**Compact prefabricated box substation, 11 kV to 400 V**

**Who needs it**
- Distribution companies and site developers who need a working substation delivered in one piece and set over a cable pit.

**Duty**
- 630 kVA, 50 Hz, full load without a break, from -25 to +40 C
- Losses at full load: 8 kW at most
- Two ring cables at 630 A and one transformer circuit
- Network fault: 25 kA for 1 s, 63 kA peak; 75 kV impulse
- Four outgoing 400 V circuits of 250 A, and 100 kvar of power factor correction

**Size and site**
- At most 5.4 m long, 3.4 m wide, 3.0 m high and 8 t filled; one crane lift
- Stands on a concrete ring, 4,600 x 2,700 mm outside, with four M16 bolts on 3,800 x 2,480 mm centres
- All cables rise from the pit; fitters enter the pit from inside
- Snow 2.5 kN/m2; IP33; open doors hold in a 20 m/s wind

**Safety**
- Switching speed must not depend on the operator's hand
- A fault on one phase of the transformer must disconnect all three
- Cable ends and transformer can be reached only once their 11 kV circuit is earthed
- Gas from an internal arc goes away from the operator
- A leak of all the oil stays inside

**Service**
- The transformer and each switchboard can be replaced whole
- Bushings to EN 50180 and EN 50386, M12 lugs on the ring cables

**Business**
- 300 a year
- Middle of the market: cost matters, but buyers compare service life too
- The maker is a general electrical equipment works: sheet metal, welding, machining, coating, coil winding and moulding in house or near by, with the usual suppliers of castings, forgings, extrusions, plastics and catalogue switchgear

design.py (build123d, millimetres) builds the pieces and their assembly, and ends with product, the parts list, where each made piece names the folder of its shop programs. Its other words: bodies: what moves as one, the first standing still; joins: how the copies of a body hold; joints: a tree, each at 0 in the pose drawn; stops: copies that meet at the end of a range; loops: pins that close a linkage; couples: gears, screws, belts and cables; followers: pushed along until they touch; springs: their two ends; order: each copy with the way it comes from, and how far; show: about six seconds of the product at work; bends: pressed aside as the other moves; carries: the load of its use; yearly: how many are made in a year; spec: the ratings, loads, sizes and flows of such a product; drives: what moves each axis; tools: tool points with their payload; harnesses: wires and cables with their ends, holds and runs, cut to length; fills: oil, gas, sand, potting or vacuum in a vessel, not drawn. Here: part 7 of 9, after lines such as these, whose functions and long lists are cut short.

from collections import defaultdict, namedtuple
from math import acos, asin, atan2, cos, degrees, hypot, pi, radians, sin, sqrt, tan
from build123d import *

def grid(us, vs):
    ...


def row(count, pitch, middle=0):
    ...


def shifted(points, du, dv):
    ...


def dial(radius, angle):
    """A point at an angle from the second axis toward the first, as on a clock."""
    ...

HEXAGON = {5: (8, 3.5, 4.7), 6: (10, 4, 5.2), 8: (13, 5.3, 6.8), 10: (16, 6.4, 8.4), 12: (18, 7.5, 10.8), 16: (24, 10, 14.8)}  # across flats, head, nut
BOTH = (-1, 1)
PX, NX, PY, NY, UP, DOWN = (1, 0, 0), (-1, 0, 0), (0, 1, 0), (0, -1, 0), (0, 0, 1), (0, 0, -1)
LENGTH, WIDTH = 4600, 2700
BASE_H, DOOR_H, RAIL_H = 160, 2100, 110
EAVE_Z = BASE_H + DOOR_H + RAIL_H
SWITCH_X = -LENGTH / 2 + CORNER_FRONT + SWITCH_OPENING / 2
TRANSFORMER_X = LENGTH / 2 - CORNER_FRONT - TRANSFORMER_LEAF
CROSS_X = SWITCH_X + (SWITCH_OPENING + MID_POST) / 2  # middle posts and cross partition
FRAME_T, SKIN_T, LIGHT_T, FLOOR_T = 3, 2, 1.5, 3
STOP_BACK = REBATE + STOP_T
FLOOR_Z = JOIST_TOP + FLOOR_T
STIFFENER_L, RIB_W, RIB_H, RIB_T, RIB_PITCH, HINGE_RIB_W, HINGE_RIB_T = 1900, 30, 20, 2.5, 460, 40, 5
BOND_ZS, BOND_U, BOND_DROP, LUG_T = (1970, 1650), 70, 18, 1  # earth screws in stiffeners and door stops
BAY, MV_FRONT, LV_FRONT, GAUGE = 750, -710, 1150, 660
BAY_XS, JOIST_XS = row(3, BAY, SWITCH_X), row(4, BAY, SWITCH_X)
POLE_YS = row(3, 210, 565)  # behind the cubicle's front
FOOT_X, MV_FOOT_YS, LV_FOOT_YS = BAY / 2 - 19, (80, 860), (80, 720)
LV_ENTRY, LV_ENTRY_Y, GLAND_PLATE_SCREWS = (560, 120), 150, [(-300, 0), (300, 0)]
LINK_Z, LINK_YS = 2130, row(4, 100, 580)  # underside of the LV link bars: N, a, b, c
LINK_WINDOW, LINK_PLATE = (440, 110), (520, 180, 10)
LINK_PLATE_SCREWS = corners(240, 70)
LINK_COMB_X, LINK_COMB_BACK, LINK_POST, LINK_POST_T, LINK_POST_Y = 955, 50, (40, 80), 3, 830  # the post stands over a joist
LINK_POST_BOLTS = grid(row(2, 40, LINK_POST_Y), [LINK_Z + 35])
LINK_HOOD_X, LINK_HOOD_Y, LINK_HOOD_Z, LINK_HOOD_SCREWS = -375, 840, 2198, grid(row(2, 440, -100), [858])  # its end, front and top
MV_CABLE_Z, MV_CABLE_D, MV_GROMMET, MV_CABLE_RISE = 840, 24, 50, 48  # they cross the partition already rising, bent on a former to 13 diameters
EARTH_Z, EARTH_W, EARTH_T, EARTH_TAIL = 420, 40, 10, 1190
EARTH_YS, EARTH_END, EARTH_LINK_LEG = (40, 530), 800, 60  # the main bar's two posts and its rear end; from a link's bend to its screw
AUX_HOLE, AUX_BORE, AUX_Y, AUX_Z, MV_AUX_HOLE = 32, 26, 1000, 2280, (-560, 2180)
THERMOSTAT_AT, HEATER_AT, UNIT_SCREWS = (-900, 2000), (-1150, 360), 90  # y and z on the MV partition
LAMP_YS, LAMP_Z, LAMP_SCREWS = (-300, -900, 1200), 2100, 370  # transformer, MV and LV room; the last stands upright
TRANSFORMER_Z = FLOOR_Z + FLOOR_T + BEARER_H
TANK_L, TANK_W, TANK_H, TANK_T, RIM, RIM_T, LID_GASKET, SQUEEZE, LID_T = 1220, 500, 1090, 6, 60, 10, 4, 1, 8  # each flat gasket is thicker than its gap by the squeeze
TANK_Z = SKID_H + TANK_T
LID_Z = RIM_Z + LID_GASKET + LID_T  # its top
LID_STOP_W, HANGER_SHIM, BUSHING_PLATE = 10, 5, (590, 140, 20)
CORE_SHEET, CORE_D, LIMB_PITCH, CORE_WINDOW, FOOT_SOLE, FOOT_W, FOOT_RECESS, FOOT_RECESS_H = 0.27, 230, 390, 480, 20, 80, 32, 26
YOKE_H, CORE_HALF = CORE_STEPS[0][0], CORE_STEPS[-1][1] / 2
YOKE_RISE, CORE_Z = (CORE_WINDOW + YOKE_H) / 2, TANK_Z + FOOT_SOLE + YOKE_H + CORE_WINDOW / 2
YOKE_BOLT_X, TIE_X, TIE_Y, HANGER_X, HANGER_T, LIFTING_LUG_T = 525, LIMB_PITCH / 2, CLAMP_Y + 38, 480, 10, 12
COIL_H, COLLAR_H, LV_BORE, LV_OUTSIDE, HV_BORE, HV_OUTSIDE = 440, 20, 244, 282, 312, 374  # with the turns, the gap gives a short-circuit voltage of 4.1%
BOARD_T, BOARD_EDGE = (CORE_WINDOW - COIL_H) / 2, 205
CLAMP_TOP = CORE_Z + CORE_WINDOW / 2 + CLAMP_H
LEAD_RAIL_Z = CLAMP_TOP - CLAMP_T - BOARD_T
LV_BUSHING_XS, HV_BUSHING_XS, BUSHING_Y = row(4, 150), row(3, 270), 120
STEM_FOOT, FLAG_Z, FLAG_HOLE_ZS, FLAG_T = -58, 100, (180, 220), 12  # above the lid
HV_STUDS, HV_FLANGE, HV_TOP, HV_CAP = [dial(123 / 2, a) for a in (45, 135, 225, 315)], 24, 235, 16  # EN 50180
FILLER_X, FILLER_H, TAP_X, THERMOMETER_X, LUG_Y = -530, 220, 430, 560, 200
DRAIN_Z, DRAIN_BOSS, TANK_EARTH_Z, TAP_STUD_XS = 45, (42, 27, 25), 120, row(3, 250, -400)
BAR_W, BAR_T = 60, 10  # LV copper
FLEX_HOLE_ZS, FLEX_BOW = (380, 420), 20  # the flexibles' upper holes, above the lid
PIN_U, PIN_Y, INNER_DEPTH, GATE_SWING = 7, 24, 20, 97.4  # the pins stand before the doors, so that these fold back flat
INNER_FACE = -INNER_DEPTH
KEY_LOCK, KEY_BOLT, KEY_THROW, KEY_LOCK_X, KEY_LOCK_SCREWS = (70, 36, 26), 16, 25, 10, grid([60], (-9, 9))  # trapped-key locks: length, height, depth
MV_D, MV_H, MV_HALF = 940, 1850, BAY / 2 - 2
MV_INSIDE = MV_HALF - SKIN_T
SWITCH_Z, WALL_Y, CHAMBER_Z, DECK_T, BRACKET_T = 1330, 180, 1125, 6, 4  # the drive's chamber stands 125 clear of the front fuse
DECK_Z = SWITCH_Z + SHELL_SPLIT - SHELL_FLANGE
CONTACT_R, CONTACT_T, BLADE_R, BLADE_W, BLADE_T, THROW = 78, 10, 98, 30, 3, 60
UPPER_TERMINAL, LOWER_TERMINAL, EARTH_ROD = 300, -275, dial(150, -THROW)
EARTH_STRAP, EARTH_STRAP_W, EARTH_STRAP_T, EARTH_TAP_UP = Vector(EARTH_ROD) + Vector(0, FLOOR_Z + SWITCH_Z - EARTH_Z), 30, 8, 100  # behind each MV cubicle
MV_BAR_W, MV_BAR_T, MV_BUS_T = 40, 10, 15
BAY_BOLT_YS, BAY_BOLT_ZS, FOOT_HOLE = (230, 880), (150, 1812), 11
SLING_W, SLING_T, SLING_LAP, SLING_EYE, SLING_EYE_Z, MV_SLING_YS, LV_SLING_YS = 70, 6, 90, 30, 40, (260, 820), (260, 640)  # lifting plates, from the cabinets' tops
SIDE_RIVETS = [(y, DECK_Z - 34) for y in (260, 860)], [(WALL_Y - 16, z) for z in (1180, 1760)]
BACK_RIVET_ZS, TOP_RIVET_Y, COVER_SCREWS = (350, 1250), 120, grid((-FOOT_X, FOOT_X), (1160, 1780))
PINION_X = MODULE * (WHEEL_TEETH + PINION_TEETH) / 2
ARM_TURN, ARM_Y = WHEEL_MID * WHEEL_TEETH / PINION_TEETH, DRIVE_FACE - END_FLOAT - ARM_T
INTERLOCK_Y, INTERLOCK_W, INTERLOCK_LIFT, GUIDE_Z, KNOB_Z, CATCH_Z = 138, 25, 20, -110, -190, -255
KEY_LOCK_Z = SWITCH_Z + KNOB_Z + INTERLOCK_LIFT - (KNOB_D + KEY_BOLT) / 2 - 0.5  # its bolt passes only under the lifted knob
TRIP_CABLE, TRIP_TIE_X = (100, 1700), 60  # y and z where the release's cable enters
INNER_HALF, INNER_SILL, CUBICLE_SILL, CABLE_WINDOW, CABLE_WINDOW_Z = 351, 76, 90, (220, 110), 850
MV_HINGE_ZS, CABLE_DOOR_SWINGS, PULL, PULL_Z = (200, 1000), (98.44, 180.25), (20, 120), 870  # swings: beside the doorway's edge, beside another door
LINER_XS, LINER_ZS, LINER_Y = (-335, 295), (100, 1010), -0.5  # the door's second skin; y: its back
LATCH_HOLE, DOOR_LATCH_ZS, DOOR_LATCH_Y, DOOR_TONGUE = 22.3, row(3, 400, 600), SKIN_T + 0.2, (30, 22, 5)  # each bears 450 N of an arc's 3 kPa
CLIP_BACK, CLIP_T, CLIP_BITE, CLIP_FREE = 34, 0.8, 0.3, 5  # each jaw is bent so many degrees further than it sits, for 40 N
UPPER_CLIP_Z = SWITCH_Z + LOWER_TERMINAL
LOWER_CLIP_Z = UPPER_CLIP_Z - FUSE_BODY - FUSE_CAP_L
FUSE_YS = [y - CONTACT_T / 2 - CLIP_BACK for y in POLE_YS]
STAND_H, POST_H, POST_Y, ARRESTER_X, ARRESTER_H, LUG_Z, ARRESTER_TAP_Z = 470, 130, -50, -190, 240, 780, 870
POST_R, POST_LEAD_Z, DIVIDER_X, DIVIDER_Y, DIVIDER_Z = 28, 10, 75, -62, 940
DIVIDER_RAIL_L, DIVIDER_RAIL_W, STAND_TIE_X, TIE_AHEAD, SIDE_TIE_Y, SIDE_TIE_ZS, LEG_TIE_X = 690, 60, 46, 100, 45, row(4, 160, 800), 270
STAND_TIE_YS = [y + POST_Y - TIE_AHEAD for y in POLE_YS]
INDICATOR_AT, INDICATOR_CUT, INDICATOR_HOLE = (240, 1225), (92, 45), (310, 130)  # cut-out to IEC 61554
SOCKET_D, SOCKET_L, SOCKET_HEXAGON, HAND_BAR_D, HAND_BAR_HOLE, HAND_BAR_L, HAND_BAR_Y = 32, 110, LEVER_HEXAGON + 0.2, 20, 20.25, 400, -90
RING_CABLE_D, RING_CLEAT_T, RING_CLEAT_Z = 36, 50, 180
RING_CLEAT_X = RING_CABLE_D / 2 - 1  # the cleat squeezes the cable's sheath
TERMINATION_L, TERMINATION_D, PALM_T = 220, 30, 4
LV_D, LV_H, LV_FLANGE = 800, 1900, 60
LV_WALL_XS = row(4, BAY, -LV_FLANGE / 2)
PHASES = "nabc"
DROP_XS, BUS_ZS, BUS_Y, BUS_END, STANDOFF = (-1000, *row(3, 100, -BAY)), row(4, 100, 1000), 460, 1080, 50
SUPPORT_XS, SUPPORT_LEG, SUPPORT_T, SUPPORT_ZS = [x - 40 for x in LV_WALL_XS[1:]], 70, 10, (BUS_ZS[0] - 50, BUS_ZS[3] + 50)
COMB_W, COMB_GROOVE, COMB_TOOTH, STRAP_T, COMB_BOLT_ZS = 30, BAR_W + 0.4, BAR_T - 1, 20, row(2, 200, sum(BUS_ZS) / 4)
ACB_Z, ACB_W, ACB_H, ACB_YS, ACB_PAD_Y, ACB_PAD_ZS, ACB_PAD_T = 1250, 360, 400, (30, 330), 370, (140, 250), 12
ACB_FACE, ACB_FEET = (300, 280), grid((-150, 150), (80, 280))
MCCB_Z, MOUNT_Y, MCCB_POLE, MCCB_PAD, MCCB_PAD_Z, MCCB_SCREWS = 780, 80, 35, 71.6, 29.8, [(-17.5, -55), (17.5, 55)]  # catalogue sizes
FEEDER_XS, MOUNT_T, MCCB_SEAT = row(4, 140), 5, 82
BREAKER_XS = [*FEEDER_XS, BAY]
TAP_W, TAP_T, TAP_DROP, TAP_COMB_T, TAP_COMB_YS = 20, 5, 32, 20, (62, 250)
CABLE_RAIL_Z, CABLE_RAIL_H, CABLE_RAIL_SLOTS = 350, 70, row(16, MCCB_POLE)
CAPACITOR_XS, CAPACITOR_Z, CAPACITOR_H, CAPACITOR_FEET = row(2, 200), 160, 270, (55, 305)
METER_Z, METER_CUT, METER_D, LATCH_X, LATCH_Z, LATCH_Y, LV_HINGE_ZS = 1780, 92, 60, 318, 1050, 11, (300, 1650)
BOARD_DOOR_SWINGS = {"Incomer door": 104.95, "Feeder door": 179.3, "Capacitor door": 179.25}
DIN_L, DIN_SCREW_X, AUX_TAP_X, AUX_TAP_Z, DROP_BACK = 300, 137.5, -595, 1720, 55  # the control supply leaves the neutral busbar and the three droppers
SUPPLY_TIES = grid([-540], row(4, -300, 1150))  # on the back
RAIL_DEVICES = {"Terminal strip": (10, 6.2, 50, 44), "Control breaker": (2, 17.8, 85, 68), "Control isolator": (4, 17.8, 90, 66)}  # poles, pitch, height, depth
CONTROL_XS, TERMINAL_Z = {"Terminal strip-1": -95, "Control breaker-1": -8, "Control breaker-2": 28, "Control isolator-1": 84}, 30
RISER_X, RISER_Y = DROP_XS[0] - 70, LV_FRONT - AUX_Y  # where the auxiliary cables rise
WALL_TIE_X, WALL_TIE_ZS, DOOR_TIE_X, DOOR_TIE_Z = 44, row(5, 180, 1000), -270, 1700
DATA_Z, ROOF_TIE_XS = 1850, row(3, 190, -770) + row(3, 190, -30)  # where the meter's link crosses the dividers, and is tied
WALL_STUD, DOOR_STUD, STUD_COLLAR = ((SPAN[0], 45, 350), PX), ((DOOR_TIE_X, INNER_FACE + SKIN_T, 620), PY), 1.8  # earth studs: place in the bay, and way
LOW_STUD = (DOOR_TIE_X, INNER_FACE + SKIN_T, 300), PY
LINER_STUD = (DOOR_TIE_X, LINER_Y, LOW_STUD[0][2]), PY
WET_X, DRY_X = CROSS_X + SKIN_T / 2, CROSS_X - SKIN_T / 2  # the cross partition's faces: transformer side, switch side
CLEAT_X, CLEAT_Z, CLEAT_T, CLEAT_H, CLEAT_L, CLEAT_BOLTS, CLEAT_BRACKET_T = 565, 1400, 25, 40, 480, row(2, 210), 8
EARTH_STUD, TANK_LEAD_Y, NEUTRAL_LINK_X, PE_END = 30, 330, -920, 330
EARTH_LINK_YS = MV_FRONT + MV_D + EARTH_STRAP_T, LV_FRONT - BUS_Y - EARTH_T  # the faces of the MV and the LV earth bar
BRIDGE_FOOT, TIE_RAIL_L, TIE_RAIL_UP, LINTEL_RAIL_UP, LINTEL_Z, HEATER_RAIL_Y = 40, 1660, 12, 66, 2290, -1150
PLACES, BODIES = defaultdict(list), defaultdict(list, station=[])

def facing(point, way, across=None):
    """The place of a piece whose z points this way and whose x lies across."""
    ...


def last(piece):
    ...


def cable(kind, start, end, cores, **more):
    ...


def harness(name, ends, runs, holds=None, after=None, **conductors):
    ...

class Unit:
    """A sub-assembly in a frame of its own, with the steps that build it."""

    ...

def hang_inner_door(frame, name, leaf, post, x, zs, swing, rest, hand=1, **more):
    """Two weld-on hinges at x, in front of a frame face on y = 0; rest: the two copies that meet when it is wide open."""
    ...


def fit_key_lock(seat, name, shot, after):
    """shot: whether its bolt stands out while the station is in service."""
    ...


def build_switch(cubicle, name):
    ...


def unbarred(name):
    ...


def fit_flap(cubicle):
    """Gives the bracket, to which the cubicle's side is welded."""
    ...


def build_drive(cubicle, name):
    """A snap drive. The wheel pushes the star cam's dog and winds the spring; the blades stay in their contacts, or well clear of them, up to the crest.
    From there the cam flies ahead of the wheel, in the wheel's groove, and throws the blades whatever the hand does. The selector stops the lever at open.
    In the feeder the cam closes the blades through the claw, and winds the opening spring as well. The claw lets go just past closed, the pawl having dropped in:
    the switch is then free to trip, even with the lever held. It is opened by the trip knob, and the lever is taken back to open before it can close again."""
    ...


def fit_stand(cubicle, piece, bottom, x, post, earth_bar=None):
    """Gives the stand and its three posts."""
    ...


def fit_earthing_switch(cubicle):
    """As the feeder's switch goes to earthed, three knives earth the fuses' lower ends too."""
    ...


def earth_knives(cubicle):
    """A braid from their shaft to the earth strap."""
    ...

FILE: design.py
def fit_fuses(cubicle):
    """Gives the leads of its three dividers, and the ties that hold them."""
    frame, posts = fit_stand(cubicle, "Fuse stand", cubicle.put("Feeder bottom", way=DOWN), 0, "Post insulator")
    cubicle.put("Fuse bracket", [Pos(0, y, STAND_H + POST_H) for y in POLE_YS], NX)
    cubicle.screws("Lap screw M12", [(0, y + POST_Y, STAND_H + POST_H + CONTACT_T) for y in POLE_YS], UP)
    fit_earthing_switch(cubicle)
    for y, axis in zip(POLE_YS, FUSE_YS):
        clips = cubicle.put("Fuse clip", [Pos(0, axis, z) for z in (LOWER_CLIP_Z, UPPER_CLIP_Z)], NX)
        cubicle.screws("Terminal screw", [(0, y - CONTACT_T / 2 - CLIP_T, z) for z in (LOWER_CLIP_Z, UPPER_CLIP_Z)], NY, 80)
        cubicle.put("HV fuse", Pos(0, axis, (LOWER_CLIP_Z + UPPER_CLIP_Z) / 2), NY, 70, clamp=clips)
    leads = [cubicle.end(post, "lead", (0, y + POST_Y - POST_R, STAND_H + POST_LEAD_Z), NY) for post, y in zip(posts, POLE_YS)]
    ties = [cubicle.hold((STAND_TIE_X, y, STAND_H + 5), NY, tie=frame) for y in STAND_TIE_YS]
    return leads[::-1], ties[::-1] + [cubicle.hold((MV_INSIDE - 6, SIDE_TIE_Y, z), UP, tie="Cubicle end right-1") for z in SIDE_TIE_ZS]


def fit_cable_ends(cubicle, arresters):
    """Gives the leads of its three dividers, and the ties that hold them."""
    bottom, face = cubicle.put("Ring bottom", way=DOWN), -CONTACT_T / 2 - MV_BAR_T
    entry, dividers = cubicle.within(Pos(0, POLE_YS[1], 2 * SKIN_T)), cubicle.within(Pos(0, DIVIDER_Y, DIVIDER_Z))
    entry.put("Cable rest", weld=bottom)  # spot welds
    cubicle.put("Ring cable seal", [Pos(0, y, 2 * SKIN_T) for y in POLE_YS], UP, 30)
    entry.put("Ring cleat", Pos(RING_CLEAT_X, 0, RING_CLEAT_Z) * Rot(0, 0, 90), NX)
    entry.screws("Serrated screw M8x25", [(RING_CLEAT_X + BRACKET_T, y, RING_CLEAT_Z) for y in CLEAT_BOLTS], PX)
    cubicle.put("Cable bar", [Pos(0, y, 0) for y in POLE_YS], NX)
    cubicle.screws("Lap screw M10", [(0, y + face, UPPER_CLIP_Z) for y in POLE_YS], NY)
    posts = dividers.put("Post insulator", [facing((DIVIDER_X + POST_H, y, 0), NX) for y in POLE_YS], PX, 30)
    dividers.screws("Lap screw M12", [(DIVIDER_X - MV_BAR_T, y, 0) for y in POLE_YS], NX)
    rail = dividers.put("Divider rail", Pos(MV_INSIDE, POLE_YS[1], 0) * Rot(0, 0, 90), PX)
    dividers.screws("Lap screw M12", [(DIVIDER_X + POST_H + BRACKET_T, y, 0) for y in POLE_YS], PX)
    if arresters:
        fit_stand(cubicle, "Insulator stand", bottom, ARRESTER_X, "Surge arrester", "Arrester earth bar")
        cubicle.put("Arrester link", [Pos(ARRESTER_X, y + POST_Y, STAND_H + ARRESTER_H) for y in POLE_YS], NX)
        cubicle.screws("Lap screw M12", [(ARRESTER_X, y + POST_Y, STAND_H + ARRESTER_H + FRAME_T) for y in POLE_YS], UP)
        cubicle.screws("Terminal screw", [(0, y + face - FRAME_T, ARRESTER_TAP_Z) for y in POLE_YS], NY)
    leads = [dividers.end(post, "lead", (DIVIDER_X + POST_H - POST_LEAD_Z, y - POST_R, 0), NY) for post, y in zip(posts, POLE_YS)]
    ties = [dividers.hold((DIVIDER_X + POST_H - 5, y - TIE_AHEAD, 0), NY, tie=rail) for y in POLE_YS]
    return leads[::-1], ties[::-1] + [dividers.hold((LEG_TIE_X, POLE_YS[1] - DIVIDER_RAIL_L / 2 - BRACKET_T - 5, 0), PX, tie=rail)]


def fit_drive_cover(cubicle, name, piece):
    cover = cubicle.aside(f"{name} drive cover")
    sheet = cover.put(piece)
    cover.put("Socket hasp", Pos(PINION_X, -SKIN_T, SWITCH_Z), NY, weld=sheet)
    cover.screws("Voltage indicator", [(INDICATOR_AT[0], -SKIN_T, INDICATOR_AT[1])], NY, 80, snap=sheet)
    if name == "feeder":
        fit_key_lock(cover.within(Pos(KEY_LOCK_X, -SKIN_T, KEY_LOCK_Z)), "feeder key lock", False, unbarred(name))
    cubicle.mount(cover, NY)
    cubicle.screws("Tapping screw", [(u, -SKIN_T, z) for u, z in COVER_SCREWS], NY)


def fit_operating_lever(cubicle, name, arm):
    """One lever serves all three switches; it is left on one of them."""
    lever = cubicle.aside("operating lever", Pos(PINION_X, ARM_Y, SWITCH_Z) * Rot(0, ARM_TURN - 60, 0), "operating lever")
    socket = lever.put("Lever socket")
    lever.put("Lever bar", Pos(0, HAND_BAR_Y, 0), PX, weld=socket)
    cubicle.mount(lever, NY)
    lever.joint(lever.body, "slide", (0, 0, 0), NY, (0, round(ARM_Y) + 10), f"{name} operating shaft", [(socket, arm)], comes_out=True)


def build_cubicle(lineup, name, x, left, right):
    cubicle = lineup.aside(f"{name} cubicle", Pos(x, 0, 0))
    cubicle.put("Switch deck", Pos(0, 0, DECK_Z))
    build_switch(cubicle, name)
    build_drive(cubicle, name)
    leads, ties = fit_fuses(cubicle) if name == "feeder" else fit_cable_ends(cubicle, name == "ring in")
    cubicle.put("Grommet", Pos(*INDICATOR_HOLE, CHAMBER_Z + SKIN_T), UP, 30)
    bottom, sides = last("Feeder bottom" if name == "feeder" else "Ring bottom"), []
    for piece, way, fittings in zip((left, right), (NX, PX), ([fit_flap(cubicle)], []) if name == "feeder" else ([], [last("Divider rail")])):
        sides.append(cubicle.put(piece, Pos(way[0] * MV_HALF, 0, 0) * Rot(0, 0, way[0] * 90), way, weld=[bottom, *fittings]))  # spot welds
        for rivet, places in zip(("Deck rivet", "Cubicle rivet"), SIDE_RIVETS):
            cubicle.screws(rivet, [(way[0] * MV_HALF, y, z) for y, z in places], way)
    for side, piece, way in zip(sides, (left, right), (NX, PX)):
        if piece.startswith("Cubicle end"):
            cubicle.put("Sling plate", [Pos(way[0] * MV_HALF, y, MV_H) * Rot(0, 0, 90 - way[0] * 90) for y in MV_SLING_YS], way, weld=side)
        elif way == PX:
            cubicle.screws("Bay spacer", [(MV_HALF, sum(BAY_BOLT_YS) / 2, z) for z in BAY_BOLT_ZS], PX, weld=side)  # spot welds
    wire_indicator(cubicle, name, leads, ties)
    if name != "feeder":  # the feeder's stays off until its release is wired
        fit_drive_cover(cubicle, name, "Drive cover")
    lineup.mount(cubicle, PX, 450)
    if name != "ring in":
        lineup.bolts("Serrated screw M8x25", "Flange nut M8", [(x - MV_INSIDE, y, z) for y, z in grid(BAY_BOLT_YS, BAY_BOLT_ZS)], PX, BAY - 2 * MV_INSIDE, 60, 45, (0, MV_D, 0), (0, MV_D, 0))
    return name, x, sides


def fit_latch(door, kind, name, z):
    lock = door.within(facing((LATCH_X, INNER_FACE, z), NY))
    housing = lock.put("Latch housing")
    lock.screws("Latch nut", [(0, 0, -SKIN_T)], DOWN)
    pair = [housing, lock.put(f"{kind} tongue", way=DOWN, body=name)]
    lock.joint(name, "hinge", (0, 0, -10), DOWN, (0, 90), stops=[pair, pair], holds_by=pair)
    return housing


def fit_cable_door(cubicle, name, sides, foot):
    door, neighbour = f"{name} cable door", last("Cable door")
    leaf = cubicle.aside(door, body=door)
    sheet = leaf.put("Cable door", Pos(0, INNER_FACE, 0))
    leaf.put("Door catch", Pos(0, 0, SWITCH_Z + CATCH_Z), PY, weld=sheet)
    leaf.put("Door pull", Pos(INNER_HALF, 0, PULL_Z), PX, weld=sheet)
    lug = fit_earth_stud(leaf, leaf.put("Door liner", Pos(0, LINER_Y, 0) * Rot(0, 0, 180), PY, weld=sheet), LINER_STUD)
    leaf.put("Cable door pane", facing((0, INNER_FACE + SKIN_T, CABLE_WINDOW_Z), PY), PY, glue=sheet)
    latches = {f"{door} {place} latch": 90 for place in ("lower", "middle", "upper")}
    housings = [fit_latch(leaf, "Door latch", latch, z) for latch, z in zip(latches, DOOR_LATCH_ZS)]
    cubicle.mount(leaf, [(0, 0, -20), (-18, 0, 0), (0, -220, 0)])
    swing, rest = (CABLE_DOOR_SWINGS[0], (housings[1], "Hinge stile-3")) if name == "ring in" else (CABLE_DOOR_SWINGS[1], (housings[1], neighbour))
    hang_inner_door(cubicle, door, sheet, sides[0], -INNER_HALF - PIN_U, MV_HINGE_ZS, swing, rest, after=unbarred(name) | latches, behind="MV")
    bond_plain_door(cubicle, door, lug, foot)


def fit_board_earth(board):
    """The neutral is earthed here, and only here, copper on copper."""
    z = EARTH_Z - FLOOR_Z
    board.put("Board earth bar", Pos(0, BUS_Y, z), NX, EARTH_TAIL + PE_END)
    board.screws("Serrated screw M8x25", [(x, BUS_Y, z) for x in SUPPORT_XS[:2]], NY)
    board.put("Neutral link", facing((NEUTRAL_LINK_X, BUS_Y, (z + BUS_ZS[0]) / 2), NY), [(0, -50, 0), (0, 0, -700)])
    board.screws("Lap screw M12", [(NEUTRAL_LINK_X, BUS_Y - EARTH_T, v) for v in (z, BUS_ZS[0])], NY)


def build_mv(station):
    site = station.within(Pos(SWITCH_X, MV_FRONT, FLOOR_Z))
    lineup, z = site.aside("MV line-up"), SWITCH_Z + UPPER_TERMINAL
    bays = [build_cubicle(lineup, "ring in", -BAY, "Cubicle end left", "Cubicle side right"), build_cubicle(lineup, "ring out", 0, "Cubicle side left", "Cubicle side right")]
    lineup.put("MV busbar", [facing((0, y - CONTACT_T / 2, z), NY) for y in POLE_YS], PX, 1200)
    bays.append(build_cubicle(lineup, "feeder", BAY, "Cubicle side left", "Cubicle end right"))
    lineup.screws("Grommet", [(BAY + MV_HALF, *TRIP_CABLE)], PX)
    lineup.screws("Lap screw M10", [(x, y - CONTACT_T / 2 - MV_BUS_T, z) for x, y in grid(row(3, BAY), POLE_YS)], NY)
    for x in row(3, BAY):
        lineup.put("Arrester bay back" if x < 0 else "Cubicle back", Pos(x, 0, 0), PY)
        lineup.screws("Cubicle rivet", [(x + u, MV_D, v) for u, v in grid((-FOOT_X, FOOT_X), BACK_RIVET_ZS)], PY)
        lineup.screws("Cubicle rivet", [(x + s * FOOT_X, TOP_RIVET_Y, MV_H) for s in BOTH], UP)
    lineup.put("Earth strap", [facing((x, MV_D, EARTH_Z - FLOOR_Z), PY, (EARTH_STRAP.X, 0, EARTH_STRAP.Y)) for x in row(3, BAY)], PY)
    lineup.screws("Lap screw M8", [(x + EARTH_ROD[0], MV_D + EARTH_STRAP_T, SWITCH_Z + EARTH_ROD[1]) for x in row(3, BAY)], PY)
    lineup.put("Cabinet earth bar", facing((0, MV_D + EARTH_STRAP_T, EARTH_Z - FLOOR_Z), PY), PY)
    lineup.put("Lap screw M12", facing((ARRESTER_X - BAY, MV_D, EARTH_Z - FLOOR_Z), NY), [(0, -30, 0), (-110, 0, 0)])
    earths = lineup.put("Serrated screw M8x25", [facing((x, MV_D - SKIN_T, EARTH_Z - FLOOR_Z), NY) for x in row(3, BAY)], [(0, -30, 0), (270, 0, 0)])
    earth_knives(lineup.within(Pos(BAY, 0, 0)))
    site.mount(lineup, UP, 2300)
    feet = [site.put("Serrated screw M8x16", [Pos(x + s * FOOT_X, y, SKIN_T) for y in MV_FOOT_YS], [(0, 0, 110), (-s * 50, 0, 0)])[0] for x, s in grid(row(3, BAY), BOTH)]
    wire_mv_link(station, earths[-1])
    for (name, x, sides), foot in zip(bays, feet[::2]):
        fit_cable_door(site.within(Pos(x, 0, 0)), name, sides, foot)


def build_board_frame(board):
    """Four walls and the back, with the plates and shelves welded between them; it is coated before anything is fitted."""
    walls, inside = [], []
    bays = [(("Mounting plate", MOUNT_Y, MCCB_Z), ("Breaker shelf", 0, ACB_Z)), (("Mounting plate", MOUNT_Y, MCCB_Z), ("Feeder cable rail", LV_ENTRY_Y, CABLE_RAIL_Z)),
            (("Mounting plate", MOUNT_Y, MCCB_Z), ("Capacitor shelf", 0, CAPACITOR_Z)), ()]
    for k, (x, wall, members) in enumerate(zip(LV_WALL_XS, ("Incomer end", "Board divider", "Board divider", "Board end"), bays)):
        walls.append(board.put(wall, Pos(x, 0, 0) * Rot(0, 0, -90), PX, weld=inside))
        if k in (0, 2):
            board.within(Pos((k - 1) * BAY, 0, 0)).screws("Earth stud", [WALL_STUD[0]], PX, weld=walls[-1])
        if k:
            board.put("Busbar support", Pos(x, BUS_Y + BAR_T + STANDOFF, 0), NX, weld=walls[-1])
        if k in (1, 2):
            board.put("Sling plate", [Pos(x - SLING_T, y, LV_H) for y in LV_SLING_YS], weld=walls[-1])
            board.put("Earth bar cleat", Pos(x, BUS_Y + EARTH_T, EARTH_Z - FLOOR_Z), PY, 400, weld=walls[-1])
        inside = [board.put(piece, Pos((k - 1) * BAY, y, z), PX, weld=walls[-1]) for piece, y, z in members]
    board.put("Board sill", facing((0, 0, INNER_SILL / 2), NY), NY, weld=walls)
    board.put("Board back", weld=walls)  # plug welds
    return walls


def fit_busbars(board):
    board.put("Busbar comb", [Pos(x, BUS_Y + BAR_T, 0) for x in SUPPORT_XS], [(0, -20, 0), (0, 0, 480), (0, -BUS_Y - 100, 0)])
    for phase, z in zip(PHASES, BUS_ZS):
        board.put(f"Busbar {phase}", Pos(0, BUS_Y, z), NX, 3 * BAY + LV_FLANGE)
    board.put("Busbar strap", [Pos(x, BUS_Y, 0) for x in SUPPORT_XS], [(0, -20, 0), (0, 0, 480), (0, -BUS_Y, 0)])
    board.screws("Comb bolt", [(x, BUS_Y - STRAP_T, z) for x, z in grid(SUPPORT_XS, COMB_BOLT_ZS)], NY, 100)


def fit_incomer(board):
    seat, pads = Pos(-BAY, 0, ACB_Z), [ACB_Z + z + ACB_PAD_T for z in ACB_PAD_ZS]
    for x, phase in zip(DROP_XS[1:], PHASES[1:]):
        bar = board.aside(f"down bar {phase}", Pos(x, 0, 0))
        bar.put("Current transformer", Pos(0, BUS_Y - BAR_T / 2, ACB_Z + 20), DOWN, 420, clamp=bar.put(f"Down bar {phase}"))
        board.mount(bar, UP, LV_H - BUS_ZS[0])
    board.step([board.add("Frame breaker", seat), board.add("Frame breaker pads", seat)], NY, 450)
    board.screws("Serrated screw M8x16", [(x - BAY, y, ACB_Z - FRAME_T) for x, y in ACB_FEET], DOWN, 70)
    board.bolts("Lap bolt", "Lap nut M16", [(x, ACB_PAD_Y, pads[0]) for x in DROP_XS[1:]], UP, ACB_PAD_T + BAR_T, enter=(0, 60, 0))
    for x, z, phase in zip(DROP_XS, BUS_ZS, PHASES):
        board.put(f"Dropper {phase}", Pos(x, 0, 0), UP, LV_H - SUPPORT_ZS[0])
        board.bolts("Lap bolt", "Lap nut M16", [(x, BUS_Y - BAR_T * (phase != "n"), z)], NY, 2 * BAR_T)
    board.bolts("Lap bolt", "Lap nut M16", [(x, ACB_PAD_Y, pads[1] + BAR_T) for x in DROP_XS[1:]], UP, ACB_PAD_T + BAR_T, leave=(0, 200, 0))
    board.put("Grommet", Pos(RISER_X, RISER_Y, ACB_Z))
    rail = board.within(CONTROL_RAIL)
    hat = rail.put("DIN rail")
    rail.screws("Serrated screw M5x12", [(s * DIN_SCREW_X, 0, 1) for s in BOTH], UP)
    for copy, x in CONTROL_XS.items():
        rail.put(copy[:-2], Pos(x, 0, 2), PX, DIN_L / 2 + 50 - x, clamp=hat)

def fit_feeders(board):
    pad = MOUNT_Y - MCCB_PAD_Z
    for x in BREAKER_XS:
        seat = board.within(facing((x, MOUNT_Y, MCCB_Z), NY))
        seat.step([seat.add("Feeder breaker"), seat.add("Feeder breaker pads")])
        seat.screws("Breaker screw", [(u, v, MCCB_SEAT) for u, v in MCCB_SCREWS], UP, 100)
    for k in (1, 2, 3):
        xs = [x + (k - 2) * MCCB_POLE for x in BREAKER_XS]
        board.put(f"Tap bar {PHASES[k]}", [Pos(x, 0, MCCB_Z + MCCB_PAD) for x in xs])
        board.screws("Lap screw M8", [(x, BUS_Y - TAP_T, BUS_ZS[k]) for x in xs], NY)
        board.screws("Lap screw M8", [(x, pad - TAP_T, MCCB_Z + MCCB_PAD) for x in xs], NY, 80)
    for x in BREAKER_XS:
        bars = [f"Tap bar {phase}-{BREAKER_XS.index(x) + 1}" for phase in PHASES[1:]]
        board.put("Tap comb", [Pos(x, y, 0) for y in TAP_COMB_YS], [(-32, 0, 0), (2.6 * MCCB_POLE, 0, 260), (0, -300, 0)], glue=bars)  # bonded with epoxy
    board.put("Capacitor module", [Pos(BAY + x, 0, CAPACITOR_Z) for x in CAPACITOR_XS], NY, 400)
    for y in CAPACITOR_FEET:
        board.put("Serrated screw M5x12", [Pos(BAY + x, y, CAPACITOR_Z + 3) for x in CAPACITOR_XS], [(0, 0, CAPACITOR_H + 30), (0, -y - 30, 0)])


def build_lv(station):
    site = station.within(LV_BOARD)
    site.put("Gland plate", Pos(0, LV_ENTRY_Y, 0))
    site.screws("Serrated screw M5x12", [(x, LV_ENTRY_Y + y, FLOOR_T) for x, y in GLAND_PLATE_SCREWS], UP)
    board = site.aside("LV board")
    walls = build_board_frame(board)
    fit_busbars(board)
    fit_board_earth(board)
    fit_incomer(board)
    fit_feeders(board)
    board.screws("Grommet", [(x, RISER_Y, DATA_Z) for x in LV_WALL_XS[1:3]], NX)
    board.put("Grommet", Pos(RISER_X, RISER_Y, LV_H))
    wire_board(board)
    site.mount(board, UP, 2300)
    feet = site.put("Serrated screw M8x16", [Pos(x + BAY / 2 - FOOT_X, y, SKIN_T) for x, y in grid(row(4, BAY), LV_FOOT_YS)], [(0, 0, 98), (35, 0, 0)])
    rests = {"Incomer door": (f"Latch housing-{len(BAY_XS) * len(DOOR_LATCH_ZS) + 1}", "LV leaf left-1"), "Feeder door": ("Feeder door-1", "Panel meter-1"), "Capacitor door": ("Capacitor controller-1", "Feeder door-1")}
    for x, wall, foot, piece, instrument in zip(row(3, BAY), walls, feet[::2], ("Incomer door", "Feeder door", "Capacitor door"), ("Panel meter", None, "Capacitor controller")):
        name, latch, bay = piece.lower(), piece.lower() + " latch", site.within(Pos(x, 0, 0))
        door = bay.aside(name, body=name)
        sheet = door.put(piece, Pos(0, INNER_FACE, 0))
        if instrument:
            door.put("Tie bridge", Pos(DOOR_TIE_X, INNER_FACE + SKIN_T, DOOR_TIE_Z) * Rot(0, 90, 0), PY, weld=sheet)
        lug = fit_earth_stud(door, sheet, DOOR_STUD if instrument else LOW_STUD)
        if instrument:
            door.screws(instrument, [(0, INNER_FACE, METER_Z)], NY, 80, snap=sheet)
        fit_latch(door, "Latch", latch, LATCH_Z)
        bay.mount(door, [(-16, 0, 0), (0, -70, 0)])
        hang_inner_door(bay, name, sheet, wall, -INNER_HALF - PIN_U, LV_HINGE_ZS, BOARD_DOOR_SWINGS[piece], rests[piece], after={latch: 90}, behind="LV")
        bond_instrument_door(bay, name, lug) if instrument else bond_plain_door(bay, name, lug, foot)
    wire_instruments(site, walls)


def build_link(station):
    """Four bars from the transformer's flags, through one window in the partition, to the LV board."""
    face, middle, lid = CROSS_X + SKIN_T / 2, (sum(LINK_YS) / 4, LINK_Z + BAR_T / 2), TRANSFORMER_Z + LID_Z
    station.put("Link plate", facing((face, *middle), PX), PX)
    station.screws("Tapping screw", [(face + LINK_PLATE[2], y, z) for y, z in shifted(LINK_PLATE_SCREWS, *middle)], PX)
    for phase, u, y, v in zip(PHASES, LV_BUSHING_XS, LINK_YS, DROP_XS):
        start, end = TRANSFORMER_X + u, SWITCH_X - v
        station.put("Flexible link", Pos(start, BUSHING_Y + FLAG_T / 2, lid))
        station.bolts("Bolt M12x40", "Lap nut M12", [(start, BUSHING_Y - FLAG_T / 2, lid + z) for z in FLAG_HOLE_ZS], NY, FLAG_T + BAR_T, leave=(75, 0, 0))
        station.put(f"Riser {phase}", Pos(start, 0, lid))
        station.bolts("Bolt M12x40", "Lap nut M12", [(start, BUSHING_Y + FLAG_T / 2 - BAR_T, lid + z) for z in FLEX_HOLE_ZS], NY, 2 * BAR_T, leave=(75, 0, 0))
        station.put(f"Link bar {phase}", Pos((start + end) / 2, y, LINK_Z), PX, face + 60 - end)
        station.bolts("Lap bolt", "Lap nut M16", [(x, y, LINK_Z + BAR_T) for x in (start, end)], UP, 2 * BAR_T, leave=(0, 60, 0))
    station.put("Link comb", Pos(LINK_COMB_X, 0, LINK_Z + BAR_T))
    station.bolts("Comb bolt", "Nut M10", [(LINK_COMB_X - COMB_W / 2, y, z) for y, z in LINK_POST_BOLTS], NX, COMB_W + LINK_POST[0], 100)
    station.screws("Bolt M8x60", [(LINK_COMB_X, y, LINK_Z + BAR_T + LINK_COMB_BACK) for y in LINK_YS], UP, 70)
    station.put("Link hood", way=[(-10, 0, 0), (0, 0, 350)])
    station.screws("Tapping screw", [(x, y, FLOOR_Z + LV_H + SKIN_T) for x, y in LINK_HOOD_SCREWS], UP)


LV_BOARD = Pos(SWITCH_X, LV_FRONT, FLOOR_Z) * Rot(0, 0, 180)
CONTROL_RAIL = facing((-BAY, MOUNT_Y, MCCB_Z), NY)


WET, DRY = facing((WET_X, 0, 0), PX), facing((DRY_X, 0, 0), NX, NY)  # on the cross partition: x to the right, y up, z into the room
LAMP_SEATS = WET * Pos(LAMP_YS[0], LAMP_Z), DRY * Pos(-LAMP_YS[1], LAMP_Z) * Rot(0, 0, 180), DRY * Pos(-LAMP_YS[2], LAMP_Z - LAMP_SCREWS / 2) * Rot(0, 0, 90)


def fit_cable_ways(station):
    wall, along = ["MV partition-1", "LV partition-1"], Rot(0, 0, -90)
    for y, sheet in zip(EARTH_YS, wall):
        station.screws("Earth boss", [(WET_X, y, EARTH_Z)], PX, 50, weld=sheet)
    station.put("Cleat bracket", Pos(WET_X, MV_FRONT + POLE_YS[1], CLEAT_Z) * along, PX, weld=wall[0])
    station.put("Link post", Pos(LINK_COMB_X + (COMB_W + LINK_POST[0]) / 2, 0, 0), weld="Relief floor-1")
    station.put("Tie rail", Pos(WET_X, 0, AUX_Z) * along, PX, weld=wall)
    station.put("Tie rail", Pos(DRY_X, HEATER_RAIL_Y, 1400) * Rot(0, 0, 90) * Rot(0, 90, 0), NX, weld=wall[0])
    station.put("Lintel tie rail", Pos(TRANSFORMER_X, FRAME_T - WIDTH / 2, LINTEL_Z), PY, weld="Top rail long-1")


def fit_auxiliaries(station):
    wet, dry, bar = station.within(WET), station.within(DRY), EARTH_STUD + EARTH_T
    past_tank = [(0, 0, 60), (0, 200, 0), (0, 0, 200), (-WIDTH, 0, 0)]
    for s, y in zip(BOTH, EARTH_LINK_YS):
        station.put("Earth link", Pos(SWITCH_X + EARTH_TAIL, y, EARTH_Z), [(220, 0, 0), (0, 300 - y, 0), (0, 0, EAVE_Z)])
        station.put("Lap screw M12", facing((SWITCH_X + EARTH_TAIL, y - EARTH_T, EARTH_Z), NY), [(0, -40, 0), (0, 0, 100), (0, s * WIDTH, 0)])
    wet.put("Main earth bar", Pos(0, EARTH_Z, EARTH_STUD), past_tank)
    wet.put("Lap screw M12", [Pos(y, EARTH_Z, bar) for y in (*EARTH_YS, *[v - EARTH_LINK_LEG for v in EARTH_LINK_YS])], past_tank)
    wet.screws("Grommet", [(AUX_Y, AUX_Z, 0), (*MV_AUX_HOLE, 0)], UP)
    for seat in map(station.within, LAMP_SEATS):
        seat.put("Lamp")
        seat.screws("Tapping screw", [(x, 0, 3) for x in row(2, LAMP_SCREWS)], UP, 60)
    for side, piece, (u, z) in ((wet, "Thermostat", THERMOSTAT_AT), (dry, "Heater", (-HEATER_AT[0], HEATER_AT[1]))):
        side.put(piece, Pos(u, z, 0))
        side.screws("Tapping screw", [(x, z, 3) for x in row(2, UNIT_SCREWS, u)], UP)


# ---------------------------------------------------------------- Wiring
# 11 kV, 33 A: fuses, MV link, bushings, HV leads, delta windings. 400 V, 909 A: bars to the frame breaker.
# 400 V, 144 A: capacitor breaker, capacitor leads, two modules.
# 230 V from the droppers, ahead of the frame breaker, and so live whenever the transformer is: by the control supply (under 3 m,
# laid short-circuit-proof) and the fuse switch, then by the panel wires to the terminal strip:
#   first control breaker, 1.1 A: thermostat, both fans; second, 0.8 A: three lamps, heater, and the feeder's trip release,
#   which either gate's sensor switches on as its gate opens; the switch then opens, and so cuts this supply.
#   That is only a second line: the gates and the rear door are barred by the key interlock, which needs no supply.
# Earth faults, 25 kA for 1 s: copper 40 x 10 and M12 joints from the neutral and from both cabinets to the main bar; 185 mm2 to the tank.
# The meter takes its voltages from the fuse switch and 5 A from each current transformer, and tells the capacitor controller.
# The controller takes 230 V, 0.1 A, from the meter's terminals, and feeds and switches both modules.
# Each MV bay's three capacitive dividers feed its voltage indicator, which needs no other supply.
# The MV link's screens are earthed at the feeder only.
# Each leaf, gate and inner door has an earth bond of 6 mm2 across its hinges.
PHASE_COLOURS, EARTH_WIRE = dict(zip(PHASES, ("blue", "brown", "black", "grey"))), "185 mm2 green-yellow flex"
BOND_WIRE, BRAID = "6 mm2 green-yellow flex", "16 mm2 green-yellow flex"


def tied(name, count, length, first=0):
    """A row of numbered holds, with the free length between them."""
    return [v for k in range(first, first + count) for v in (length, f"{name} {k}")][1:]


def wire_mv_link(station, earth):
    x, middle, top = BAY_XS[2], MV_FRONT + POLE_YS[1], TRANSFORMER_Z + LID_Z + HV_TOP + HV_CAP + HEXAGON[12][2]
    for face, z in ((x + MV_HALF, MV_CABLE_Z), (WET_X, MV_CABLE_Z + MV_CABLE_RISE)):
        station.screws("MV grommet", [(face, MV_FRONT + y, z) for y in POLE_YS], PX)
    cleats = [station.put("Cable cleat", Pos(CLEAT_X, middle, CLEAT_Z) * Rot(0, 0, turn)) for turn in (90, -90)]
    station.put("Bolt M8x60", [facing((CLEAT_X + CLEAT_T, middle + u, CLEAT_Z), PX) for u in CLEAT_BOLTS], [(65, 0, 0), (0, -600, 0), (150, 0, 0), (0, -WIDTH / 2, 0)])
    screens = {}
    for phase, pole, u, turn, length in zip("cba", POLE_YS, HV_BUSHING_XS[::-1], (225, 220, 172), (1170, 920, 625)):
        y, ends = MV_FRONT + pole, {}
        fuse, bushing = station.within(facing((x, y + CONTACT_T / 2, MV_CABLE_Z), PY)), station.within(Pos(TRANSFORMER_X + u, -BUSHING_Y, top) * Rot(0, 0, turn))
        for name, seat, fastener, thread, way in (("fuse", fuse, "Terminal screw", 10, [(0, 0, 50), (150, -100, 0)]), ("bushing", bushing, "HV nut", 12, UP)):
            lug = seat.put("Termination", travel=50)
            stud = seat.put(fastener, Pos(0, 0, PALM_T), way, 50)
            ends[name] = seat.end(stud, f"ring M{thread}", (TERMINATION_L, 0, PALM_T / 2), PX, drawn=lug, fitted_in_place=True)
        screens[phase] = fuse.end(ends["fuse"]["drawn"], "lead", (TERMINATION_L - 10, TERMINATION_D / 2, PALM_T / 2), PY)
        over = [bushing.point(TERMINATION_L + 200, -90, 0)] * (phase != "a")
        harness(f"MV link {phase}", ends, [["fuse", 935, [CROSS_X, y, MV_CABLE_Z + MV_CABLE_RISE], "cleat", length, *over, "bushing"]],
                {"cleat": station.hold((CLEAT_X, y, CLEAT_Z), UP, by=cleats[0])}, ends["bushing"]["on"],
                cables=[cable("1x35 screened 12 kV XLPE cable", "fuse", "bushing", [(f"HV {phase}", 1, 1, "black", 33)], d=MV_CABLE_D)])
    ends = screens | {"bar": station.end(earth, "ring M8", (x, MV_FRONT + MV_D - SKIN_T, EARTH_Z), PX, NY)}
    harness("Screen earths", ends, [[name, length, "fork"] for name, length in zip(ends, (615, 440, 325, 270))], {"fork": station.hold((x + TERMINATION_L, MV_FRONT + POLE_YS[2] + 60, EARTH_Z + 100), DOWN)},
            last("Termination"), wires=[["PE", f"{phase}.1", "bar.1", BRAID] for phase in screens])


def wire_indicator(cubicle, name, leads, ties):
    """From the rearmost divider forward, and up into the drive's chamber."""
    bay = len(PLACES["Switch deck"])
    ends = dict(zip("abc", leads)) | {"indicator": cubicle.end(f"Voltage indicator-{bay}", "pluggable 5.08 6", (INDICATOR_AT[0], METER_D - SKIN_T, INDICATOR_AT[1]), PY, PX, fitted_in_place=True)}
    holds = {f"tie {k}": tie for k, tie in enumerate(ties)}
    tail, *spans = (95, 212, 212, 445, 162, 162, 162, 315) if name == "feeder" else (75, 235, 235, 140, 375)
    trunk = [*[v for pair in zip(holds, spans) for v in pair], *[cubicle.point(*INDICATOR_HOLE, CHAMBER_Z + s * 25) for s in BOTH], "indicator"]
    harness(f"Voltage indication, {name}", ends, [{"via": trunk, "cover": "spiral"}, *[[phase, tail, tie] for phase, tie in zip("abc", holds)]], holds, last("Cubicle rivet"),
            wires=[[net, f"{phase}.{pin}", f"indicator.{2 * k + pin}", f"0.75 mm2 {colour} flex", 0.001]
                   for k, phase in enumerate("abc") for pin, net, colour in ((1, f"{name} tap {phase}", PHASE_COLOURS[phase]), (2, "PE", "green-yellow"))])


def earth_tank(station):
    bar, tank = (WET_X + EARTH_STUD + EARTH_T, TANK_LEAD_Y, EARTH_Z), (TRANSFORMER_X - TANK_L / 2 - TANK_T - EARTH_STUD, 0, TRANSFORMER_Z + TANK_Z + TANK_EARTH_Z)
    ends = {"bar": station.lug("Lap screw M12", 12, bar, PX, UP, [(100, 0, 0), (0, -TANK_LEAD_Y, 0), (0, 0, EAVE_Z)]), "tank": station.lug("Lap screw M12", 12, tank, NX, UP, [(-30, 0, 0), (0, -WIDTH, 0)])}
    ends = {name: end | {"mm2": 185} for name, end in ends.items()}  # compression lugs 185 / M12, DIN 46235
    harness("Tank earth lead", ends, [["bar", 680, "tank"]], after=ends["tank"]["on"], wires=[["PE", "bar.1", "tank.1", EARTH_WIRE]])


def bond(name, ends, length, *points, after=None):
    harness(f"Earth bond, {name}", ends, [["frame", length, *points, "door"]], after=after or [*ends.values()][-1]["on"], wires=[["PE", "frame.1", "door.1", BOND_WIRE]])


def bond_screw(unit, x, y, z, out):
    return unit.end(unit.screws("Earth screw", [(x, y + LUG_T, z)], PY, 60)[0], "ring M5", (x, y, z), out, PY)


def bond_leaf(frame, door, leaf):
    """From the upper door stop, in a hanging loop, to the stiffener next to the hinges. Both are seen from the hinge seam."""
    hand, rib = leaf.hand, leaf.ribs[0]
    ends = {"frame": bond_screw(frame, hand * BOND_U, STOP_BACK, DOOR_H - BOND_DROP, DOWN), "door": bond_screw(door, hand * rib, SKIN_T + RIB_H, BOND_ZS[0], DOWN)}
    bond(door.name, ends, rib + 230, frame.point(hand * (BOND_U + rib) / 2, STOP_BACK, BOND_ZS[0] - 130))


def bond_folding_leaf(carrier, narrow, door, leaf):
    hand, reach = leaf.hand, narrow.width - narrow.ribs[0]
    ends = {"frame": bond_screw(carrier, -hand * reach, SKIN_T + RIB_H, BOND_ZS[1], (hand, 0, 0)), "door": bond_screw(door, hand * leaf.ribs[0], SKIN_T + RIB_H, BOND_ZS[1], (-hand, 0, 0))}
    bond(door.name, ends, reach + leaf.ribs[0] + 130, carrier.point(0, STOP_BACK + 30, BOND_ZS[1] - 140))


def bond_nut(unit, stud, out, path=None):
    seat, way = Vector(stud[0]) + Vector(stud[1]) * STUD_COLLAR, stud[1]
    return unit.end(unit.put("Earth nut", facing(seat + Vector(way) * LUG_T, way), path or way), "ring M6", seat, out, way)


def fit_earth_stud(door, sheet, stud):
    """Gives the lug under its nut."""
    door.screws("Earth stud", [stud[0]], stud[1], weld=sheet)
    return bond_nut(door, stud, DOWN)


def bond_plain_door(bay, name, lug, bolt):
    """To the bolt in the bay's foot, next to the hinges."""
    ends = {"frame": bay.end(bolt, "ring M8", (-FOOT_X, MV_FOOT_YS[0], SKIN_T), PY, UP), "door": lug}
    bond(name, ends, 480, bay.point(-FOOT_X + 40, 130, 90), bay.point(LOW_STUD[0][0], 40, LOW_STUD[0][2] - 130), after=last("Pin hinge moving"))


def bond_instrument_door(bay, name, lug):
    """The door comes with its lead; the fitter opens it to screw the other end to the wall."""
    ends = {"door": lug, "frame": bond_nut(bay, WALL_STUD, UP, [(100, 0, 0), (0, -150, 0)])}
    bay.steps[-1]["aside"] = {copy: bay.way((0, -400, 0)) for copy in BODIES[name] + BODIES[name + " latch"]}
    bond(name, ends, 340, bay.point(DOOR_STUD[0][0] - 40, 25, (WALL_STUD[0][2] + DOOR_STUD[0][2]) / 2))


def wire_windings(active, windings):
    """Each bushing feeds the top of its own winding and the foot of the one before; six taps of each go to the tap changer."""
    xs, reach, (side, front) = row(3, LIMB_PITCH), COIL_H / 2 - COLLAR_H - 15, dial(HV_OUTSIDE / 2, 210)
    for k, phase in enumerate("abc"):
        ends = {"stem": active.end(f"HV stem-{k + 1}", "weld", (HV_BUSHING_XS[k], -BUSHING_Y, LID_Z - 105), DOWN),
                "top": active.end(windings[k], "weld", (xs[k] + side, front, CORE_Z + reach), (*dial(1, 210), 0)),
                "foot": active.end(windings[k - 1], "weld", (xs[k - 1] - side, front, CORE_Z - reach), (*dial(1, 150), 0))}
        lane, edge, board = xs[k] + side - 60, -BOARD_EDGE - 4, (COIL_H + BOARD_T) / 2
        braces = {"rail": (LEAD_RAIL_Z + BOARD_T / 2, "Lead rail-1"), "board": (CORE_Z + board, "Pressure board-3")}
        holds = {name: active.hold((lane, edge, z), DOWN, by="tape", on=brace) for name, (z, brace) in braces.items()}
        holds |= {f"under {n}": active.hold((x, edge + 2, CORE_Z - board), PX, by="tape", on="Pressure board-2") for n, x in enumerate(row(5, LIMB_PITCH / 2) if k == 0 else ())}
        way = ["stem", (343, 264, 216)[k], "rail", 153, "board", *([470] if k else [495, *tied("under", 5, 196), 170, active.point(xs[2] - side + 25, edge - 4, CORE_Z - reach)]), "foot"]
        harness(f"HV lead {phase}", ends, [{"via": way, "dressed": True}, ["board", 100, "top"]], holds, last("Lap nut M12"),
                wires=[[f"HV {phase}", "stem.1", f"{end}.1", "6 mm2 brown PTFE", 19] for end in ("top", "foot")])
        studs = TAP_X + TAP_STUD_XS[k]
        ends = {"coil": active.end(windings[k], "weld", (xs[k], -HV_OUTSIDE / 2, CORE_Z), (0, -0.6, 0.8), row=PX, pitch=8),
                "switch": active.end("Tap changer-1", "solder", (studs, -28, LID_Z - 94), DOWN, row=PX, pitch=30)}
        way = ["coil", 235, active.point(xs[k], edge - 2, CORE_Z + 100), "board", 153, "rail", (356, 290, 317)[k], active.point(studs, -90, LID_Z - 190), "switch"]
        holds = {name: active.hold((xs[k], edge - 2, z), UP, by="tape", on=brace) for name, (z, brace) in braces.items()}
        harness(f"Tap leads {phase}", ends, [{"via": way, "dressed": True, "cover": "tape"}], holds, last("Lap nut M12"),
                wires=[[f"tap {phase}{n}", f"coil.{n}", f"switch.{n}", "6 mm2 brown PTFE", 19 * (n in (3, 4))] for n in range(1, 7)])


def earth_core(active, bolt):
    """The core is earthed at one point only, from the upper yoke to a hanger."""
    ends = {"core": active.end("Yoke-2", "weld", (LIMB_PITCH, 0, CORE_Z + YOKE_RISE + YOKE_H / 2), UP), "hanger": active.end(bolt, "ring M12", (HANGER_X, TIE_Y, CLAMP_TOP + HANGER_SHIM + HANGER_T), NX, UP)}
    harness("Core earth lead", ends, [["core", 225, "hanger"]], after=bolt, wires=[["PE", "core.1", "hanger.1", "10 mm2 green-yellow PTFE"]])


def terminals(copy, side, first=0, count=None):
    """Some of the terminals at the top (1) or the bottom (-1) of a device on the control rail."""
    x, (poles, pitch, height, _) = CONTROL_XS[copy], RAIL_DEVICES[copy[:-2]]
    pins = row(poles, pitch, x)[first:first + (count or poles)]
    return Unit("rail", LV_BOARD * CONTROL_RAIL).end(copy, "ferrule", (sum(pins) / len(pins), side * height / 2, TERMINAL_Z + 2), (0, side, 0), row=PX, pitch=pitch)


def wire_board(board):
    ends = {"n": board.lug("Serrated screw M8x16", 8, (AUX_TAP_X, BUS_Y, BUS_ZS[0]), NY, DOWN)}
    for phase, x, y in zip(PHASES[1:], DROP_XS[1:], LINK_YS[1:]):
        ends[phase] = board.lug("Serrated screw M8x16", 8, (x, LV_FRONT - y + DROP_BACK - BAR_T, AUX_TAP_Z), NY, PX)
    holds = {f"back {k}": board.hold((x, LV_D - SKIN_T - 7, z), DOWN, tie="Board back-1") for k, (x, z) in enumerate(SUPPLY_TIES)}
    holds["fork"] = board.hold((AUX_TAP_X, 340, MCCB_Z - 100), NY)
    under = board.point(CONTROL_XS["Control isolator-1"] - BAY, MOUNT_Y + 20, MCCB_Z - 160)
    runs = [[phase, length, "back 0"] for phase, length in zip(PHASES[1:], (400, 385, 445))] + [["n", 215, "fork"]]
    harness("Control supply", ends | {"in": terminals("Control isolator-1", -1)}, [*runs, {"via": [*tied("back", 4, 302), 525, "fork", 410, under, "in"], "cover": "spiral"}],
            holds, ends["c"]["on"], wires=[[phase, f"{phase}.1", f"in.{k + 1}", f"6 mm2 {PHASE_COLOURS[phase]} 600 V", 2] for k, phase in enumerate(PHASES)])

    def feed(name):
        return [[f"{net} {name}", f"out.{pin}", f"{name}.{pin}", f"1.5 mm2 {colour}", 1.1] for net, pin, colour in (("N", 1, "blue"), ("L", 2, "brown"))]
    harness("Panel wires, fans", {"out": terminals("Control breaker-1", -1), "fans": terminals("Terminal strip-1", -1, 7, 2)}, [["out", 95, "fans"]], after=ends["c"]["on"], wires=feed("fans"))
    ways = {name: terminals("Terminal strip-1", -1, 2 * k, 2) for k, name in enumerate(("gates", "trip", "lamps"))} | {"out": terminals("Control breaker-2", -1)}
    links = [["L lamps", "lamps.2", "gates.1", "1.5 mm2 brown", 1], ["trip", "gates.2", "trip.1", "1.5 mm2 black", 1], ["N lamps", "lamps.1", "trip.2", "1.5 mm2 blue", 1]]
    harness("Panel wires, lamps", ways, [[name, length, "fork"] for name, length in zip(ways, (90, 80, 75, 120))],
            {"fork": board.within(CONTROL_RAIL).hold((CONTROL_XS["Terminal strip-1"] + 30, -90, TERMINAL_Z), PX)}, ends["c"]["on"], wires=feed("lamps") + links)
    pads = {phase: board.lug("Serrated screw M8x16", 8, (BAY + u, MOUNT_Y - MCCB_PAD_Z, MCCB_Z - MCCB_PAD), NY, DOWN) for phase, u in zip("abc", row(3, MCCB_POLE))}
    modules = {f"m{k}": board.end(f"Capacitor module-{k}", "ferrule", (BAY + x, 120, CAPACITOR_Z + CAPACITOR_H), UP, row=PX, pitch=25) for k, x in enumerate(CAPACITOR_XS, 1)}
    harness("Capacitor leads", pads | modules, [[name, length, "fork"] for name, length in zip(pads, (130, 122, 130))] + [["fork", 215, name] for name in modules], {"fork": board.hold((BAY, 70, MCCB_Z - 200), DOWN)}, pads["c"]["on"],
            wires=[[f"C {phase}", f"{phase}.1", f"{name}.{pin}", f"35 mm2 {PHASE_COLOURS[phase]} flex", 72] for name in modules for pin, phase in enumerate("abc", 1)])
